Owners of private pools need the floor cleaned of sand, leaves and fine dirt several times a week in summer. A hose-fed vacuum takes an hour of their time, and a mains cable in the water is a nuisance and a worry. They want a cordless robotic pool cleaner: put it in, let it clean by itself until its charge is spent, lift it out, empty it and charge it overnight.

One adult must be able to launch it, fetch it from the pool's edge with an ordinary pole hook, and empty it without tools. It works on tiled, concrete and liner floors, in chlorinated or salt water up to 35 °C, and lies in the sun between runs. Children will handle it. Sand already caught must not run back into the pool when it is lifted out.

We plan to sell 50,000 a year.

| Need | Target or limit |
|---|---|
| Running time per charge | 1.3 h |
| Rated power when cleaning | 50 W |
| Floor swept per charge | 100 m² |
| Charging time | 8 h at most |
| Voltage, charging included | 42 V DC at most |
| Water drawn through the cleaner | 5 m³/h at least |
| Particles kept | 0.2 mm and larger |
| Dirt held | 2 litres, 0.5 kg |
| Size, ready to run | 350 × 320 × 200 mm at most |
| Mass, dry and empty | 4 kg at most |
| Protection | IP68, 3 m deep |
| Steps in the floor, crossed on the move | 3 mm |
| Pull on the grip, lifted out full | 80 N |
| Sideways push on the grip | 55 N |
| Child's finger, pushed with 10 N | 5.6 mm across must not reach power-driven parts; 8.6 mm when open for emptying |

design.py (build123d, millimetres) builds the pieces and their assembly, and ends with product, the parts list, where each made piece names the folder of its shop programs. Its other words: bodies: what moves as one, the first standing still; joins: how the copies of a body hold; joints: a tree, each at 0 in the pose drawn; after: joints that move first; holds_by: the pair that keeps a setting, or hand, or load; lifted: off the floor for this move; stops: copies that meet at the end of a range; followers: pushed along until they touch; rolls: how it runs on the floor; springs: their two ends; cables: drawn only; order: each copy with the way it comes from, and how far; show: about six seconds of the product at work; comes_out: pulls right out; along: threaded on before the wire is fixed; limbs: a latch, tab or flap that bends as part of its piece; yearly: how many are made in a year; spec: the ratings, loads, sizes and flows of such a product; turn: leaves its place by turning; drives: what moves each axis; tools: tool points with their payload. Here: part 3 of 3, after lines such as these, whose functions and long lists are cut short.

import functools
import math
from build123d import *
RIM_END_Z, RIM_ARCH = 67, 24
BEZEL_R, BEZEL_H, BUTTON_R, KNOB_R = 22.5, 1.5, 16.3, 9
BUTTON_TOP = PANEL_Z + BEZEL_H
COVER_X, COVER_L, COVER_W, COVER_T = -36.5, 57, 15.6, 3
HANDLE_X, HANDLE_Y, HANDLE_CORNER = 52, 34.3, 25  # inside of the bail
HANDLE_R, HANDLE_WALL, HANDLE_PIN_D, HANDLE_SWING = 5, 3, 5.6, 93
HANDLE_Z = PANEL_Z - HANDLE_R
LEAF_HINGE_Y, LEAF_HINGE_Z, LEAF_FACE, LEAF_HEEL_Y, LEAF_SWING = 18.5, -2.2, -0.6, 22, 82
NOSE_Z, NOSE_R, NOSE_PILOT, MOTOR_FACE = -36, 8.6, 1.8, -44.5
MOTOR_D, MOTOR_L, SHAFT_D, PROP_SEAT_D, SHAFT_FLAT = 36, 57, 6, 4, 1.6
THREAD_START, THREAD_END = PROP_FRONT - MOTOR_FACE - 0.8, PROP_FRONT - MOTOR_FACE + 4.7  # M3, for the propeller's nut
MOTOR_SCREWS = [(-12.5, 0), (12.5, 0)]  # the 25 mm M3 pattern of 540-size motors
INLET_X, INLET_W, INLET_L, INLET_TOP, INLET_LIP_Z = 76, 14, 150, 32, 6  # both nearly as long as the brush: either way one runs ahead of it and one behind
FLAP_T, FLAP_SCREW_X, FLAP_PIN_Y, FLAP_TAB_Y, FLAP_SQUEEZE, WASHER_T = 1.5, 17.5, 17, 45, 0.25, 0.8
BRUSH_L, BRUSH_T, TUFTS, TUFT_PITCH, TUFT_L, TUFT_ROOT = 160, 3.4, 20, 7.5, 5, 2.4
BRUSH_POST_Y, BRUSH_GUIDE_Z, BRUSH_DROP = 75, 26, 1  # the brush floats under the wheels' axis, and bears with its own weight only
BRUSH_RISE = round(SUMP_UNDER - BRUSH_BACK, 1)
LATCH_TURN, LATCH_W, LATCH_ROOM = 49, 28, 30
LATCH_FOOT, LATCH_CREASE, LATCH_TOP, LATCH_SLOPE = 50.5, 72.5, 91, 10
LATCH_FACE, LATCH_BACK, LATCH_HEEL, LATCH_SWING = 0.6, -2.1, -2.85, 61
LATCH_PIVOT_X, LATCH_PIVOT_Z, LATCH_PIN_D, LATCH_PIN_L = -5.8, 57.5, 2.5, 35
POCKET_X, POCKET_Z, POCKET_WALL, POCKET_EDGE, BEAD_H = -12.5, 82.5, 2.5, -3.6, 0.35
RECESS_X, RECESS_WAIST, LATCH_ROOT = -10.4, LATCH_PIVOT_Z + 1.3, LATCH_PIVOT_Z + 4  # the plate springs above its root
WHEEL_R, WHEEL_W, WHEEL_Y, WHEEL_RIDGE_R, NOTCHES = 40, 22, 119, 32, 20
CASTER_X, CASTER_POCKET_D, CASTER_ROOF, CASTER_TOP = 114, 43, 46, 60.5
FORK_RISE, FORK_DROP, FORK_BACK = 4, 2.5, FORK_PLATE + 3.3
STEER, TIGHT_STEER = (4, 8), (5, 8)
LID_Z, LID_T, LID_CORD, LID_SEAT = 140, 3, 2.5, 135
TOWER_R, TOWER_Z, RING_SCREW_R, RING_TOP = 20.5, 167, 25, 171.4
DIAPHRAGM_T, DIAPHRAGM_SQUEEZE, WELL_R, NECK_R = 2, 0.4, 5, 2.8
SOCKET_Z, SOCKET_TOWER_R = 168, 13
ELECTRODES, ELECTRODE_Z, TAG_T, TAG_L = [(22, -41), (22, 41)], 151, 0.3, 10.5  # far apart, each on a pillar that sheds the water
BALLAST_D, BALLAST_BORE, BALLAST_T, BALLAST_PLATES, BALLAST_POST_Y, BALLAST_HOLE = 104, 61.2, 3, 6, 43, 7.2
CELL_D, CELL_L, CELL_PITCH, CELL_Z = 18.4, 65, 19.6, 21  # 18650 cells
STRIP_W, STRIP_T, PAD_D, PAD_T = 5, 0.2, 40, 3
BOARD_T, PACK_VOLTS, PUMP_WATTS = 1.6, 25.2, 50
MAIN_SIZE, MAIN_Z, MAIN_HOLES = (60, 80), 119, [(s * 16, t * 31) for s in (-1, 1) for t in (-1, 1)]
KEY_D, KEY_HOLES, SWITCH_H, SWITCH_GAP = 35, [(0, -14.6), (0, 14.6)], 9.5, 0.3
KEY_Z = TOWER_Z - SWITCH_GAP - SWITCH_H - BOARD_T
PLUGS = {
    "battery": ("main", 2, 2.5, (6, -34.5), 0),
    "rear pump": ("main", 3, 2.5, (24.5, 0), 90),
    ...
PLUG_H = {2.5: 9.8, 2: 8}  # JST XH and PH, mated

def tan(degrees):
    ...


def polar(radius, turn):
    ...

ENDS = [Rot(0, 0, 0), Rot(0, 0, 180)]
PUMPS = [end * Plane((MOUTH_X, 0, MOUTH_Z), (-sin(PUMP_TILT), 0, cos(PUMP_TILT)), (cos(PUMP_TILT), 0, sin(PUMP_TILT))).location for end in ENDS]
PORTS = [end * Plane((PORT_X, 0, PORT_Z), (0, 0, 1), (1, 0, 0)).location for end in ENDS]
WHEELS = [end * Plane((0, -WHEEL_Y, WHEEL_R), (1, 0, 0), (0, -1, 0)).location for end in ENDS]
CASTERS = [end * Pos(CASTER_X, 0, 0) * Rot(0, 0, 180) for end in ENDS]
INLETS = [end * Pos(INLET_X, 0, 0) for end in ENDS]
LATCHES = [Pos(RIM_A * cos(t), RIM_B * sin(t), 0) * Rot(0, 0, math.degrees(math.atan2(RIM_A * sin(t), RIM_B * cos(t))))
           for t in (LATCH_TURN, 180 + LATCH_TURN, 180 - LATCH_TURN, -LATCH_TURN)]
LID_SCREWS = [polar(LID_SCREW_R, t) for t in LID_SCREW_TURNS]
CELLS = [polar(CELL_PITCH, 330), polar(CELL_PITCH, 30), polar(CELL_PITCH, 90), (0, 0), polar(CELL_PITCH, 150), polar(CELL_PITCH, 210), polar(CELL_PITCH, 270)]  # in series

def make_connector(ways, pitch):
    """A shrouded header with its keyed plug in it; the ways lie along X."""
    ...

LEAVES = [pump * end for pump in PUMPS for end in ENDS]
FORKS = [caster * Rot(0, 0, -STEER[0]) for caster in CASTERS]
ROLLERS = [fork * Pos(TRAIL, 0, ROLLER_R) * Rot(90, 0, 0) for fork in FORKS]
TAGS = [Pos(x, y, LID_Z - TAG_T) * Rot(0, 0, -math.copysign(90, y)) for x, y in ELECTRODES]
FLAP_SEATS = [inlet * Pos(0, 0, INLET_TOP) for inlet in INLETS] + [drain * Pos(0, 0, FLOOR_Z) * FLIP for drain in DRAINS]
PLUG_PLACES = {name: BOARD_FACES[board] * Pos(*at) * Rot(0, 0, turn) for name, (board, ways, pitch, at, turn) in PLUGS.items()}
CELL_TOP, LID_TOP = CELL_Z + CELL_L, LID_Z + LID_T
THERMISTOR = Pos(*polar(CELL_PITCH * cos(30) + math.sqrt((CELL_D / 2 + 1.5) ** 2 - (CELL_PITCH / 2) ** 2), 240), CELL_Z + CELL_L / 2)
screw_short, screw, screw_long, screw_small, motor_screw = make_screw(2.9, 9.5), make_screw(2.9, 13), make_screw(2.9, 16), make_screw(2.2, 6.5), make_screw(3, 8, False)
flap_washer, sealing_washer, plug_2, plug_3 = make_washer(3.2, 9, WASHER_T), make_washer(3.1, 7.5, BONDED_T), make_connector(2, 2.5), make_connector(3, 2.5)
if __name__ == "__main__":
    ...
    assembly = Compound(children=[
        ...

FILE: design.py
        *[Pos(x, y, MAIN_Z + BOARD_T) * screw_short for x, y in MAIN_HOLES],  # Main board screw
        *[PLUG_PLACES[name] * plug_2 for name in ("battery", "pack")],  # Battery connector
        *[PLUG_PLACES[name] * plug_3 for name in ("rear pump", "front pump")],  # Pump connector
        PLUG_PLACES["lid"] * make_connector(8, 2),  # Lid connector-1
        PLUG_PLACES["cells"] * make_connector(8, 2.5),  # Cell connector-1
        PLUG_PLACES["thermistor"] * make_connector(2, 2),  # Thermistor connector-1
        PLUG_PLACES["button"] * make_connector(4, 2),  # Button connector-1
    ])


# ---------------------------------------------------------------- Product
def at(place, x=0, y=0, z=0):
    return [round(v, 3) for v in (place * Pos(x, y, z)).position]


def way(place, x=0, y=0, z=0):
    return [round(v, 5) for v in (place * Pos(x, y, z)).position - place.position]


def copies(name, first, last=None):
    return [f"{name}-{k}" for k in (range(first, last + 1) if last else range(1, first + 1))]


def put(names, side=None, travel=30):
    step = {"put": [names] if isinstance(names, str) else names}
    return step | {"from": list(side), "travel": travel} if side else step


def made(name, material, finish, **more):
    return {name: {"folder": name.lower().replace(" ", "_"), "material": material, "finish": finish, **more}}


def stainless(size):
    return {"bought": size, "material": "stainless steel 316", "finish": "stainless steel"}


def connector(name, grams):
    return {"bought": f"{name} keyed connector, header and plug", "material": "PA6", "finish": "white plastic", "grams": grams}


def pin(plug, number):
    """Where a wire enters a plug; pins count from 1."""
    board, ways, pitch, *_ = PLUGS[plug]
    return at(PLUG_PLACES[plug], (number - (ways + 1) / 2) * pitch, 0, PLUG_H[pitch])


def wire(d, colour, *corners):
    """A lead along straight runs, with a bend of 3.3 diameters' radius at each corner."""
    points = [Vector(*p) for p in corners]
    ways = [(b - a).normalized() for a, b in zip(points, points[1:])]
    through = [(points[0], ways[0])]
    for corner, before, after in zip(points[1:], ways, ways[1:]):
        cut = 3.3 * d * tan(before.get_angle(after) / 2)
        through += [(corner - before * cut, before), (corner + after * cut, after)]
    return {"d": d, "finish": f"{colour} plastic", "through": [["dome", [round(v, 2) for v in p], [round(v, 3) for v in w]] for p, w in [*through, (points[-1], ways[-1])]]}


def into(plug, number, z):
    """The last two corners of a lead that drops into a plug from a level."""
    x, y, _ = end = pin(plug, number)
    return (x, y, z), end


def pump_lead(end, plug, number, colour):
    y = pin(plug, number)[1] * (1, -1)[end]
    return wire(1.5, colour, at(PUMPS[end], MOTOR_D / 2 - 0.4, -y, MOTOR_FACE - MOTOR_L + 4.5), at(ENDS[end], 35.3, y, 114.5), at(ENDS[end], 35.3, y, HIGH_RUN), *into(plug, number, HIGH_RUN))


def cell_lead(number, d, colour, *corners):
    x, y, _ = corners[-1]
    level = LOW_RUN + (-1, -2.2, 1.4, 0.2, -1.1, 0, 1.3, 2.8)[number - 1]  # they pass over one another
    return wire(d, colour, *corners, (x, y, level), *into("cells", number, level))


def lid_lead(number, colour, turn_y, *corners):
    """Goes round a hairpin, whose slack lets the lid be lifted to reach the plug."""
    x, y, z = start = pin("lid", number)
    return wire(1, colour, start, (x, y, z + 3.7), (x, HAIRPIN_Y, z + 3.7), (x, HAIRPIN_Y, LID_RUN), (x, turn_y, LID_RUN), *corners)


def button_lead(number, colour):
    x, level = pin("lid", number + 2)[0], LID_RUN - 1.2 * (number - 1)
    return lid_lead(number + 2, colour, 26, (x, pin("button", number)[1] + 10, level), *into("button", number, level))


def pack_lead(number, colour):
    x, u = pin("pack", number)[0], pin("battery", number)[0]
    return wire(1.5, colour, *into("pack", number, LOW_RUN)[::-1], (x, -45.5, LOW_RUN), (u, -45.5, HIGH_RUN), *into("battery", number, HIGH_RUN))


UP, DOWN = (0, 0, 1), (0, 0, -1)
LOW_RUN, HIGH_RUN, LID_RUN, HAIRPIN_Y = 114, 136, LID_Z - 0.8, 48  # levels at which leads cross the two boards and run under the lid
UNDER, OVER = CELL_Z - STRIP_T - 0.6, CELL_TOP + STRIP_T + 0.6  # levels of the leads on the cells' strips
WHITE, DARK, TURQUOISE, BLACK = "#f3f3f3 plastic", "#2d323d plastic", "#55c3de plastic", "#262626 plastic"
MOTOR = "brushless DC motor 3657 with built-in driver and speed output, 24 V 50 W, 3600 rpm, 0.09 N m, limited to 3 A"
SWITCH = "tactile switch 6 x 6 x 9.5, surface mount, 2.6 N"
SIDES = ("rear", "front")
SWIVEL, BUTTON_PUSH = STEER[1] - STEER[0], 3.6
LATCH_COPIES = copies("Right latch", 2) + copies("Left latch", 2)
LATCH_JOINTS = [f"latch {k}" for k in range(1, 5)]
LEAF_JOINTS = [f"{side} leaf {k}" for side in SIDES for k in (1, 2)]

product = {
    "name": "Cordless robotic pool cleaner",
    "yearly": 50000,
    "pieces": {
        **made("Tray", "ASA", DARK), **made("Dome", "ASA", WHITE), **made("Top panel", "ASA", "#4a4c52 plastic"), **made("Handle", "ASA", TURQUOISE),
        **made("Right latch", "acetal (POM)", TURQUOISE), **made("Left latch", "acetal (POM)", TURQUOISE),
        **made("Wheel", "PP", BLACK), **made("Hub cap", "ASA", TURQUOISE), **made("Axle", "stainless steel 316", "stainless steel"),
        **made("Fork", "acetal (POM)", BLACK), **made("Roller", "acetal (POM)", BLACK), **made("Roller pin", "stainless steel 316", "stainless steel"),
        **made("Fork spring", "stainless steel 304", "stainless steel"),
        **made("Inlet flap", "silicone", "black rubber"), **made("Drain flap", "silicone", "black rubber"), **made("Brush bar", "acetal (POM)", BLACK),
        **made("Filter frame", "PP", "light grey plastic"), **made("Filter mesh", "fabric", "white fabric"),
        **made("Charge cover", "silicone", "#4a4c52 rubber"), **made("Button", "silicone", "#54524f translucent rubber"), **made("Button ring", "PC", "#54524f translucent plastic"),
        **made("Outlet ring", "ASA", WHITE), **made("Outlet leaf", "acetal (POM)", TURQUOISE), **made("Duct", "ASA", WHITE), **made("Finger guard", "ASA", WHITE), **made("Propeller", "PP-GF30", BLACK),
        **made("Motor housing", "PC-ABS V0", "grey plastic"), **made("Pod", "PC-ABS V0", "grey plastic"), **made("Pod lid", "PC-ABS V0", "grey plastic"),
        **made("Ballast plate", "galvanised steel DX51D", "zinc steel"),
        **made("Cell holder", "ABS V0", BLACK), **made("Cradle", "ABS V0", BLACK), **made("Foam pad", "foam", "black foam"),
        **made("Cell strip", "steel DC01", "nickel"), **made("End tab", "steel DC01", "nickel"),
        **made("Main board", "FR4", "green"), **made("Protection board", "FR4", "green"), **made("Button board", "FR4", "green"),
        "Pump motor": {"bought": MOTOR, "material": "steel", "finish": "zinc steel", "grams": 240,
                       "threads": [{"male": False, "d": 3, "pitch": 0.5, "from": [x, y, 0], "to": [x, y, -6]} for x, y in MOTOR_SCREWS]},
        "Pump motor shaft": {"bought": MOTOR, "material": "stainless steel 316", "finish": "stainless steel",
                             "threads": [{"male": True, "d": 3, "pitch": 0.5, "from": [0, 0, THREAD_START], "to": [0, 0, THREAD_END]}]},
        "Shaft seal": {"bought": "rotary shaft seal 6 x 14 x 5, two lips, FKM", "material": "rubber FKM", "finish": "black rubber", "grams": 1.2},
        "Port O-ring": {"bought": "ORING 45x2", "material": "rubber EPDM"},
        "Lid O-ring": {"bought": "ORING 110x2.5", "material": "rubber EPDM"},
        **{name: {"bought": "ORING 8x1.5", "material": "rubber EPDM"} for name in ("Socket O-ring", "Valve O-ring")},
        "Handle O-ring": {"bought": "ORING 3.5x1.5", "material": "rubber EPDM"},
        "Duct seal": {"bought": "ring of closed-cell silicone sponge cord 65 x 2.5", "material": "foam", "finish": "white foam", "grams": 0.5},
        "Drain screen": {"bought": "filter disc 44 x 3, 316 gauze with 0.18 openings in an EPDM rim", "material": "rubber EPDM", "finish": "grey rubber", "grams": 2},
        "Relief valve": {"bought": "pressure relief vent for battery cases, M8 x 1, IP68, opens at 0.5 bar", "material": "stainless steel 316", "finish": "stainless steel", "grams": 6,
                         "threads": [{"male": True, "d": 8, "pitch": 1, "from": [0, 0, 0], "to": [0, 0, -9]}]},
        "Water electrode": stainless("ISO7045 M3x16"), "Electrode nut": stainless("ISO4032 M3"),
        "Electrode tag": {"bought": "solder tag M3, straight", "material": "brass, tinned", "finish": "tinned", "grams": 0.1},
        "Cell": {"bought": "lithium-ion cell 18650, 3.6 V 3000 mAh", "material": "steel DC01", "finish": "blue plastic", "grams": 45},  # its nickel-plated can takes spot welds
        "Thermistor": {"bought": "NTC thermistor 10 k, epoxy bead 3 x 7 with lead", "material": "epoxy", "finish": "black plastic", "grams": 0.2},
        "Charge socket": {"bought": "sealed DC barrel socket, panel 5.5 x 2.1, M8, insulating body, IP68, 36 V 2 A", "material": "PBT-GF30", "finish": "black plastic", "grams": 2,
                          "threads": [{"male": True, "d": 8, "pitch": 1, "from": [0, 0, 0], "to": [0, 0, -10]}]},
        **{name: stainless("ISO4035 M8x1") for name in ("Socket nut", "Valve nut")},
        "Power switch": {"bought": SWITCH, "material": "PA6", "finish": "black plastic", "grams": 0.25},
        "Power switch plunger": {"bought": SWITCH, "material": "acetal (POM)", "finish": "grey plastic", "grams": 0.1},
        "Battery connector": connector("JST XH 2-way 3 A", 0.5), "Pump connector": connector("JST XH 3-way 3 A", 0.7), "Cell connector": connector("JST XH 8-way 3 A", 1.6),
        "Lid connector": connector("JST PH 8-way 2 A", 0.9), "Thermistor connector": connector("JST PH 2-way 2 A", 0.3), "Button connector": connector("JST PH 4-way 2 A", 0.5),
        "Bristle tuft": {"bought": "tuft of nylon bristles, 3 x 7.4, with its wire anchor", "material": "PA6", "finish": "white plastic", "grams": 0.05},
        "Latch pin": stainless(f"ISO2338 2.5x{LATCH_PIN_L}"), "Fork clip": stainless("DIN6799 4"), "Propeller nut": stainless("ISO10511 M3"),
        "Motor screw": stainless("ISO7045 M3x8"),  # locked by a nylon patch on its thread
        **{name: stainless("large washer ISO7093 M3, 9 x 0.8") | {"grams": 0.35} for name in ("Flap washer", "Brush washer")},
        "Sealing washer": {"bought": "bonded seal M3, 3.6 x 7.5 x 1, self-centring, EPDM", "material": "rubber EPDM", "finish": "black rubber", "grams": 0.25},
        **{name: stainless("TAPPING 2.9x9.5") for name in ("Flap screw", "Brush screw", "Panel screw", "Duct screw", "Leak test screw", "Main board screw")},
        **{name: stainless("TAPPING 2.9x13") for name in ("Housing screw", "Pod screw", "Button ring screw", "Cradle screw")},
        "Lid screw": stainless("TAPPING 2.9x16"), "Small board screw": stainless("TAPPING 2.2x6.5"),
    },

    "bodies": {
        "tray": ["Tray-1"],
        "dome": [c for name, count in {
            "Dome": 1, "Top panel": 1, "Charge cover": 1, "Panel screw": 4, "Outlet ring": 2, "Duct": 2, "Duct seal": 2, "Duct screw": 4, "Finger guard": 2, "Motor housing": 2, "Pump motor": 2, "Shaft seal": 2, "Sealing washer": 7,
            "Motor screw": 4, "Port O-ring": 2, "Housing screw": 8, "Pod": 1, "Pod lid": 1, "Lid O-ring": 1, "Lid screw": len(LID_SCREWS), "Pod screw": 4, "Water electrode": 2, "Leak test screw": 1,
            "Electrode tag": 2, "Electrode nut": 2, "Relief valve": 1, "Valve O-ring": 1, "Valve nut": 1,
            "Button": 1, "Button ring": 1, "Button ring screw": 4, "Button board": 1, "Power switch": 1, "Small board screw": 6, "Charge socket": 1, "Socket O-ring": 1, "Socket nut": 1,
            "Ballast plate": BALLAST_PLATES, "Foam pad": 2, "Cell holder": 2, "Cell": 7, "Cell strip": 6, "End tab": 2, "Thermistor": 1, "Cradle": 1, "Cradle screw": 2, "Protection board": 1,
            "Main board": 1, "Main board screw": 4, "Battery connector": 2, "Pump connector": 2, "Lid connector": 1, "Cell connector": 1, "Thermistor connector": 1, "Button connector": 1,
        }.items() for c in copies(name, count)],
        "handle": ["Handle-1", *copies("Handle O-ring", 2)],
        "brush": ["Brush bar-1", *copies("Bristle tuft", TUFTS), *copies("Brush washer", 2), *copies("Brush screw", 2)],
        "switch plunger": ["Power switch plunger-1"],
        **{joint: [latch] for joint, latch in zip(LATCH_JOINTS, LATCH_COPIES)},
        **{joint: [leaf] for joint, leaf in zip(LEAF_JOINTS, copies("Outlet leaf", 4))},
        **{f"{side} rotor": [f"Pump motor shaft-{k}", f"Propeller-{k}", f"Propeller nut-{k}"] for k, side in enumerate(SIDES, 1)},
        **{f"wheel {k}": [f"Wheel-{k}", f"Hub cap-{k}"] for k in (1, 2)},
        **{f"{side} fork": [f"Fork-{k}", f"Roller pin-{k}", f"Fork clip-{k}"] for k, side in enumerate(SIDES, 1)},
        **{f"{side} roller": [f"Roller-{k}"] for k, side in enumerate(SIDES, 1)},
    },
    "joins": [
        *[[c, "Tray-1", "snap"] for c in copies("Latch pin", 4)],
        *[[c, "Brush bar-1", "press"] for c in copies("Bristle tuft", TUFTS)],  # stapled: the anchor bites into the hole's wall
        *[[f"{a}-{k}", f"{b}-{k}", how] for k in (1, 2) for a, b, how in (("Hub cap", "Wheel", "snap"), ("Roller pin", "Fork", "press"), ("Fork clip", "Fork", "snap"),
                                                                        ("Outlet ring", "Duct", "snap"), ("Shaft seal", "Motor housing", "press"))],
        *[[c, "Tray-1", "press"] for c in copies("Axle", 2) + copies("Drain screen", 2)],
        ["Filter frame-1", "Filter mesh-1", "weld"], ["Filter frame-1", "Tray-1", "rests"],
        ["Charge cover-1", "Top panel-1", "snap"],
        *[[c, h, "glue"] for c in copies("Cell", 7) for h in copies("Cell holder", 2)],  # a slip fit, with neutral silicone
        *[[f"Cell strip-{k}", f"Cell-{k + n}", "weld"] for k in range(1, 7) for n in (0, 1)],  # spot welds
        ["End tab-1", "Cell-1", "weld"], ["End tab-2", "Cell-7", "weld"], ["Thermistor-1", "Cell-6", "glue"],
        ["Foam pad-1", "Pod-1", "glue"], ["Foam pad-2", "Cradle-1", "glue"],
        *[[c, "Main board-1", "solder"] for c in ("Battery connector-1", *copies("Pump connector", 2), "Lid connector-1")],
        *[[c, "Protection board-1", "solder"] for c in ("Battery connector-2", "Cell connector-1", "Thermistor connector-1")],
        *[[c, "Button board-1", "solder"] for c in ("Power switch-1", "Button connector-1")],
    ],
    "joints": [
        *[{"name": joint, "type": "hinge", "on": "tray", "moves": joint, "at": at(place, LATCH_PIVOT_X, 0, LATCH_PIVOT_Z), "axis": way(place, y=1), "range": [0, LATCH_SWING], "holds_by": [latch, "Dome-1"]}
          for joint, latch, place in zip(LATCH_JOINTS, LATCH_COPIES, LATCHES)],
        {"name": "dome lift", "type": "slide", "on": "tray", "moves": "dome", "at": [0, 0, RIM_END_Z], "axis": UP, "range": [0, 90], "comes_out": True, "holds_by": "hand", "after": {joint: LATCH_SWING for joint in LATCH_JOINTS}},
        {"name": "handle", "type": "hinge", "on": "dome", "moves": "handle", "at": [0, 0, HANDLE_Z], "axis": [0, -1, 0], "range": [0, HANDLE_SWING], "holds_by": ["Handle O-ring-1", "Top panel-1"]},
        {"name": "brush float", "type": "slide", "on": "tray", "moves": "brush", "at": [0, 0, BRUSH_GUIDE_Z], "axis": UP, "range": [-BRUSH_DROP, BRUSH_RISE], "holds_by": "load", "lifted": True},
        {"name": "power switch", "type": "slide", "on": "dome", "moves": "switch plunger", "at": [0, 0, KEY_Z + BOARD_T + SWITCH_H], "axis": DOWN, "range": [0, 0.3]},
        *[{"name": f"{side} pump", "type": "hinge", "on": "dome", "moves": f"{side} rotor", "at": at(place, z=MOTOR_FACE), "axis": way(place, z=1)} for side, place in zip(SIDES, PUMPS)],
        *[{"name": joint, "type": "hinge", "on": "dome", "moves": joint, "at": at(place, 0, LEAF_HINGE_Y, LEAF_HINGE_Z), "axis": way(place, x=-1), "range": [0, LEAF_SWING], "holds_by": "load"}
          for joint, place in zip(LEAF_JOINTS, LEAVES)],
        *[{"name": f"wheel {k}", "type": "hinge", "on": "tray", "moves": f"wheel {k}", "at": at(place, z=WHEEL_W / 2), "axis": [0, 1, 0]} for k, place in enumerate(WHEELS, 1)],
        *[{"name": f"{side} swivel", "type": "turn-slide", "on": "tray", "moves": f"{side} fork", "at": at(place, z=CASTER_ROOF), "axis": UP,
           "range": {"slide": [-FORK_DROP, FORK_RISE], "turn": [-SWIVEL, 0]}, "holds_by": "load", "lifted": True} for side, place in zip(SIDES, CASTERS)],
        *[{"name": f"{side} roller", "type": "hinge", "on": f"{side} fork", "moves": f"{side} roller", "at": at(place), "axis": way(ROLLERS[0], z=1)} for side, place in zip(SIDES, ROLLERS)],
    ],
    "limbs": [
        *[{"name": name, "of": flap, "box": [[-14, -INLET_L, -1], [11.5, INLET_L, FLAP_T + 1]], "at": at(place, 11.5, 0, FLAP_T / 2), "axis": way(place, y=1), "range": [0, swing]}
          for place, (name, flap, swing) in zip(FLAP_SEATS, (("rear inlet", "Inlet flap-1", 60), ("front inlet", "Inlet flap-2", 60), ("drain 1", "Drain flap-1", 20), ("drain 2", "Drain flap-2", 20)))],
        *[{"name": f"{joint} hook", "of": latch, "box": [[POCKET_X, -LATCH_W, LATCH_ROOT], [3, LATCH_W, LATCH_TOP + 5]], "at": at(place, LATCH_BACK / 2, 0, LATCH_ROOT), "axis": way(place, y=1), "range": [0, 7]}
          for joint, latch, place in zip(LATCH_JOINTS, LATCH_COPIES, LATCHES)],
        {"name": "power button", "of": "Button-1", "box": [[-KNOB_R, -KNOB_R, TOWER_Z - 1], [KNOB_R, KNOB_R, BUTTON_TOP]], "at": [-KNOB_R, 0, TOWER_Z + DIAPHRAGM_T / 2], "axis": [0, 1, 0], "range": [0, BUTTON_PUSH]},
    ],
    "followers": [
        *[{"joint": f"{joint} hook", "between": [f"{joint} hook", "Dome-1"], "toward": -1} for joint in LATCH_JOINTS],
        {"joint": "power switch", "between": ["Power switch plunger-1", "power button"], "toward": -1},
    ],
    "stops": [
        *[{"joint": joint, "at": LATCH_SWING, "between": [latch, "Tray-1"]} for joint, latch in zip(LATCH_JOINTS, LATCH_COPIES)],
        *[{"joint": "handle", "at": HANDLE_SWING, "between": ["Handle-1", piece]} for piece in ("Top panel-1", "Dome-1")],
        *[{"joint": f"{side} swivel.{move}", "at": end, "between": [f"{piece}-{k}", "Tray-1"]} for k, side in enumerate(SIDES, 1)
          for move, end, piece in (("turn", 0, "Fork"), ("turn", -SWIVEL, "Fork"), ("slide", FORK_RISE, "Fork"), ("slide", -FORK_DROP, "Fork clip"))],
        *[{"joint": "brush float", "at": end, "between": [piece, "Tray-1"]} for end, piece in ((BRUSH_RISE, "Brush bar-1"), (-BRUSH_DROP, "Brush washer-1"))],
    ],
    "springs": [{"copy": f"Fork spring-{k}", "from": ["tray", at(place, z=CASTER_ROOF)], "to": [f"{side} fork", at(place, z=FORK_BACK)]} for k, (side, place) in enumerate(zip(SIDES, CASTERS), 1)],
    # Direct drive: 0.09 N m at 3600 rpm from 2 A; the motor's own driver limits it to 3 A
    "drives": [{"joint": f"{side} pump", "by": [f"Pump motor-{k}", f"Pump motor shaft-{k}"], "rated": 0.09, "peak": 0.135, "speed": 3600 * 6} for k, side in enumerate(SIDES, 1)],
    "tools": [{"on": "Tray-1", "at": at(INLETS[0], z=INLET_LIP_Z), "payload_kg": 0.5}],  # the suction slot; a tray of sand and leaves, estimated
    "rolls": {"along": [1, 0, 0], "wheels": [["wheel 1", "Wheel-1"], ["wheel 2", "Wheel-2"], ["rear roller", "Roller-1"], ["front roller", "Roller-2"]]},
    # Rails
    #   25.2 V, 3 A at most: seven 3000 mAh cells in series, through the protection board (two MOSFETs, shunt, thermistor) and a 4 A fuse on the main board
    #   29.4 V, 0.5 A: the adapter, through the socket, a 1 A resettable fuse and a diode that keeps the socket dead
    #   3.3 V, 20 mA: a linear regulator on the main board, for the controller, the wall sensor and the lamps
    # Rear and front pump motor: a MOSFET each on the main board, one shunt; three 22 AWG leads each (plus, switched minus, speed pulses)
    # Power button, which also stops the pumps, and two lamps that light its ring through the diaphragm: four 26 AWG leads from the button board to the lid connector
    # Water electrodes: a lead from each solder tag to the lid connector. Against 10 k, water (0.2 to 5 k) gives 2 V or more and a wet lid (25 k or more) under 1 V; below 1.5 V the pumps stay off
    # Wall sensor: an accelerometer on the main board. Cell taps and thermistor: leads to the protection board
    "cables": [
        *[pump_lead(end, f"{side} pump", number, colour) for end, side in enumerate(SIDES) for number, colour in enumerate(("red", "black", "yellow"), 1)],
        pack_lead(1, "red"), pack_lead(2, "black"),
        cell_lead(1, 1.5, "black", (25.8, CELLS[0][1], CELL_TOP + STRIP_T)),
        cell_lead(2, 1.1, "white", (17, 0, UNDER), (25, 0, UNDER)),
        cell_lead(3, 1.1, "yellow", (8.5, 14.7, OVER), (12, 20, OVER), (25, 20, OVER)),
        cell_lead(4, 1.1, "green", (*CELLS[2], UNDER), (13, 22.5, UNDER), (13, 22.5, OVER + 1.5), (25, 24, OVER + 1.5)),
        cell_lead(5, 1.1, "blue", (0, 0, OVER), (25, 14.4, OVER + 0.3)),
        cell_lead(6, 1.1, "orange", (-17, 0, UNDER), (-25, 0, UNDER)),
        cell_lead(7, 1.1, "grey", (-8.5, -14.7, OVER), (-12, -19, OVER), (-25, -14, OVER)),
        cell_lead(8, 1.5, "red", (6, CELLS[-1][1], UNDER - 0.15), (14.5, -24.5, UNDER - 0.15), (14.5, -24.5, OVER + 1.5), (29, -18, OVER + 1.5)),
        *[wire(0.9, "black", at(THERMISTOR, dx, 0, 7), at(THERMISTOR, dx, 0, 10), (dx - 12.7, -22, 74), (dx - 12.7, -22, OVER + 2.5 + dx),
               (-28, dx - 22, OVER + 2.5 + dx), (-28, dx - 8, LOW_RUN - 2.5), *into("thermistor", number, LOW_RUN - 2.5))
          for number, dx in ((1, 0.6), (2, -0.6))],
        *[lid_lead(number, colour, 17 - dx, (COVER_X + dx, 0, LID_RUN), (COVER_X + dx, 0, SOCKET_Z - 17)) for number, dx, colour in ((1, -2.2, "red"), (2, 2.2, "black"))],
        *[button_lead(number, colour) for number, colour in enumerate(("black", "white", "blue", "orange"), 1)],
        lid_lead(7, "green", 22, (ELECTRODES[0][0], 22, LID_RUN), at(TAGS[0], TAG_L, 0, -0.5)), lid_lead(8, "green", at(TAGS[1], TAG_L)[1], at(TAGS[1], TAG_L, 0, -0.5)),
    ],
    "order": [
        *[{"group": f"{side} pump unit", "steps": [
            put(f"Motor housing-{k}"), put(f"Shaft seal-{k}", way(place, z=1), 15), put([f"Pump motor-{k}", f"Pump motor shaft-{k}"], way(place, z=-1), 70),
            put(copies("Sealing washer", 2 * k - 1, 2 * k), way(place, z=1)), put(copies("Motor screw", 2 * k - 1, 2 * k), way(place, z=1), 40)]}
          for k, (side, place) in enumerate(zip(SIDES, PUMPS), 1)],
        {"group": "battery", "steps": [
            put("Cell holder-1"), put(copies("Cell", 7), UP), put("Cell holder-2", UP), put(["Cell strip-1", "Cell strip-3", "Cell strip-5", "End tab-2"], DOWN),
            put(["Cell strip-2", "Cell strip-4", "Cell strip-6", "End tab-1"], UP), put("Thermistor-1", (*polar(1, 240), 0))]},
        {"group": "protection board", "steps": [put("Protection board-1"), put(["Battery connector-2", "Cell connector-1", "Thermistor connector-1"], UP)]},
        {"group": "main board", "steps": [put("Main board-1"), put(["Battery connector-1", *copies("Pump connector", 2), "Lid connector-1"], UP)]},
        {"group": "button board", "steps": [put("Button board-1"), put(["Power switch-1", "Power switch plunger-1"], UP), put("Button connector-1", DOWN)]},
        {"group": "lid", "steps": [
            put("Pod lid-1"), put(copies("Sealing washer", 6, 7), UP), put(copies("Water electrode", 2), UP), put(copies("Electrode tag", 2), DOWN), put(copies("Electrode nut", 2), DOWN),
            put("Valve O-ring-1", UP), put("Relief valve-1", UP, 40), put("Valve nut-1", DOWN),
            put("@button board", DOWN, 50), put(copies("Small board screw", 2), DOWN, 40),
            put("Button-1", UP), put("Button ring-1", UP), put(copies("Button ring screw", 4), UP), put("Socket O-ring-1", UP), put("Charge socket-1", UP, 40), put("Socket nut-1", DOWN, 40),
            put("Lid O-ring-1", DOWN)]},
        {"group": "cradle", "steps": [put("Cradle-1"), put("Foam pad-2", DOWN, 60)]},
        {"group": "pod", "steps": [
            put("Pod-1"), *[put(plate, UP, 130) for plate in copies("Ballast plate", BALLAST_PLATES)], put("Foam pad-1", UP, 130), put("@battery", UP, 130),
            put("@cradle", UP, 110), put(copies("Cradle screw", 2), UP, 120), put("@protection board", UP, 50), put(copies("Small board screw", 3, 6), UP, 50),
            *[step for k, (side, place, port) in enumerate(zip(SIDES, PUMPS, PORTS), 1) for step in (
                put(f"Port O-ring-{k}", way(port, z=1)), put(f"@{side} pump unit", way(place, z=1), 60), put(copies("Housing screw", 4 * k - 3, 4 * k), way(port, z=1), 70))],
            put("@main board", UP), put(copies("Main board screw", 4), UP, 40), put("@lid", UP), put(copies("Lid screw", len(LID_SCREWS)), UP, 60),
            put("Sealing washer-5", UP, 40), put("Leak test screw-1", UP, 50)]},
        {"group": "top", "steps": [put("Top panel-1"), put("Charge cover-1", UP, 20)]},
        {"group": "handle", "steps": [put("Handle-1"), put("Handle O-ring-1", (0, 1, 0), 10), put("Handle O-ring-2", (0, -1, 0), 10)]},
        *[{"group": f"{side} duct", "steps": [put(f"Duct-{k}"), put(f"Duct seal-{k}", way(place, z=-1), 45)]} for k, (side, place) in enumerate(zip(SIDES, PUMPS), 1)],
        *[{"group": f"{side} outlet", "steps": [put(f"Outlet ring-{k}"), *[put(leaf, way(place, z=-1)) for leaf in copies("Outlet leaf", 2 * k - 1, 2 * k)]]} for k, (side, place) in enumerate(zip(SIDES, PUMPS), 1)],
        {"group": "upper half", "steps": [
            put("Dome-1"), put("@handle", UP), put("@top", UP), put(copies("Panel screw", 4), DOWN, 120), put("@pod", DOWN, 120), put(copies("Pod screw", 4), DOWN, 150),
            *[step for k, (side, place) in enumerate(zip(SIDES, PUMPS), 1) for step in (
                put(f"@{side} duct", way(place, z=1), 50), put(copies("Duct screw", 2 * k - 1, 2 * k), way(place, z=1), 55), put(f"Propeller-{k}", way(place, z=1), 45),
                put(f"Propeller nut-{k}", way(place, z=1)), put(f"Finger guard-{k}", way(place, z=1)), put(f"@{side} outlet", way(place, z=1)))]]},
        *[{"group": f"{side} caster", "steps": [put(f"Fork-{k}"), put(f"Roller-{k}", DOWN), put(f"Roller pin-{k}", way(place, z=1)), put(f"Fork spring-{k}", UP, 35)]} for k, (side, place) in enumerate(zip(SIDES, ROLLERS), 1)],
        {"group": "brush", "steps": [put("Brush bar-1"), put(copies("Bristle tuft", TUFTS), DOWN, 15)]},
        {"group": "filter", "steps": [put("Filter frame-1"), put("Filter mesh-1", DOWN)]},
        *[{"group": joint, "steps": [put(latch), put(f"Latch pin-{k}", way(place, y=1), 40)]} for k, (joint, latch, place) in enumerate(zip(LATCH_JOINTS, LATCH_COPIES, LATCHES), 1)],
        put("Tray-1"),
        put(copies("Inlet flap", 2), UP, 70), put(copies("Flap washer", 4), UP, 70), put(copies("Flap screw", 4), UP, 80), put(copies("Drain screen", 2), UP, 80),
        put(copies("Drain flap", 2), DOWN), put(copies("Flap washer", 5, 6), DOWN), put(copies("Flap screw", 5, 6), DOWN),
        put("@brush", DOWN), put(copies("Brush washer", 2), UP, 80), put(copies("Brush screw", 2), UP, 90),
        *[step for k, (side, place) in enumerate(zip(SIDES, FORKS), 1) for step in (put(f"@{side} caster", DOWN, 70), {"put": [f"Fork clip-{k}"], "path": [way(place, x=-12), [0, 0, 50]]})],
        *[put(f"{name}-{k}", way(place, z=1), 40) for k, place in enumerate(WHEELS, 1) for name in ("Wheel", "Axle", "Hub cap")],
        put("@filter", UP, 50), put("@upper half", UP, 100),
        *[{"put": [f"@{joint}"], "turn": {"at": at(place, LATCH_PIVOT_X, 0, LATCH_PIVOT_Z), "axis": way(place, y=1), "angle": LATCH_SWING - 15}, "path": [[0, 0, -10], way(place, x=30)]}
          for joint, place in zip(LATCH_JOINTS, LATCHES)],
    ],
    "show": [
        {"move": {"power button": BUTTON_PUSH}, "seconds": 0.2},
        {"move": {"power button": 0}, "light": True, "seconds": 0.2},
        {"move": {"rear pump": 360, "rear leaf 1": LEAF_SWING, "rear leaf 2": LEAF_SWING, "rear inlet": 45, "front inlet": 45}, "seconds": 0.5},
        {"move": {"rear pump": 2160, "roll": -180}, "seconds": 1.5, "steady": True},
        {"move": {"front pump": 360, "rear leaf 1": 0, "rear leaf 2": 0, "front leaf 1": LEAF_SWING, "front leaf 2": LEAF_SWING, "front swivel.turn": -SWIVEL}, "seconds": 0.6},
        {"move": {"front pump": 2160, "roll": 0}, "seconds": 1.5, "steady": True},
        {"move": {"front leaf 1": 0, "front leaf 2": 0, "rear inlet": 0, "front inlet": 0, "handle": 90}, "seconds": 0.8},
        {"move": {joint: LATCH_SWING for joint in LATCH_JOINTS}, "seconds": 0.5},
        {"move": {"dome lift": 80}, "seconds": 1},
    ],
    "spec": {
        "size": [312, 285, 175], "grams": 3400,
        "volts": PACK_VOLTS, "watts": PUMP_WATTS, "ip": 68, "run_hours": 1.3,
        "loads": [{"on": "Handle-1", "newtons": 80, "way": [1, 0, 0], "at": [HANDLE_X + 7, 0, HANDLE_Z]},  # lifted out full of water: the bail swings up, and is pulled along its length
                  {"joint": "handle", "newtons": 55}],  # a hand pushes the raised bail against its stop, 3.2 N m
        "flows": [{"of": "water", "bar": 0.05, "in": at(INLETS[k], z=INLET_LIP_Z + 3), "out": at(PUMPS[k], z=-1), "bore": 10,
                   "open": {f"{side} leaf 1": LEAF_SWING, f"{side} leaf 2": LEAF_SWING, f"{side} inlet": 45}} for k, side in enumerate(SIDES)],
    },
}
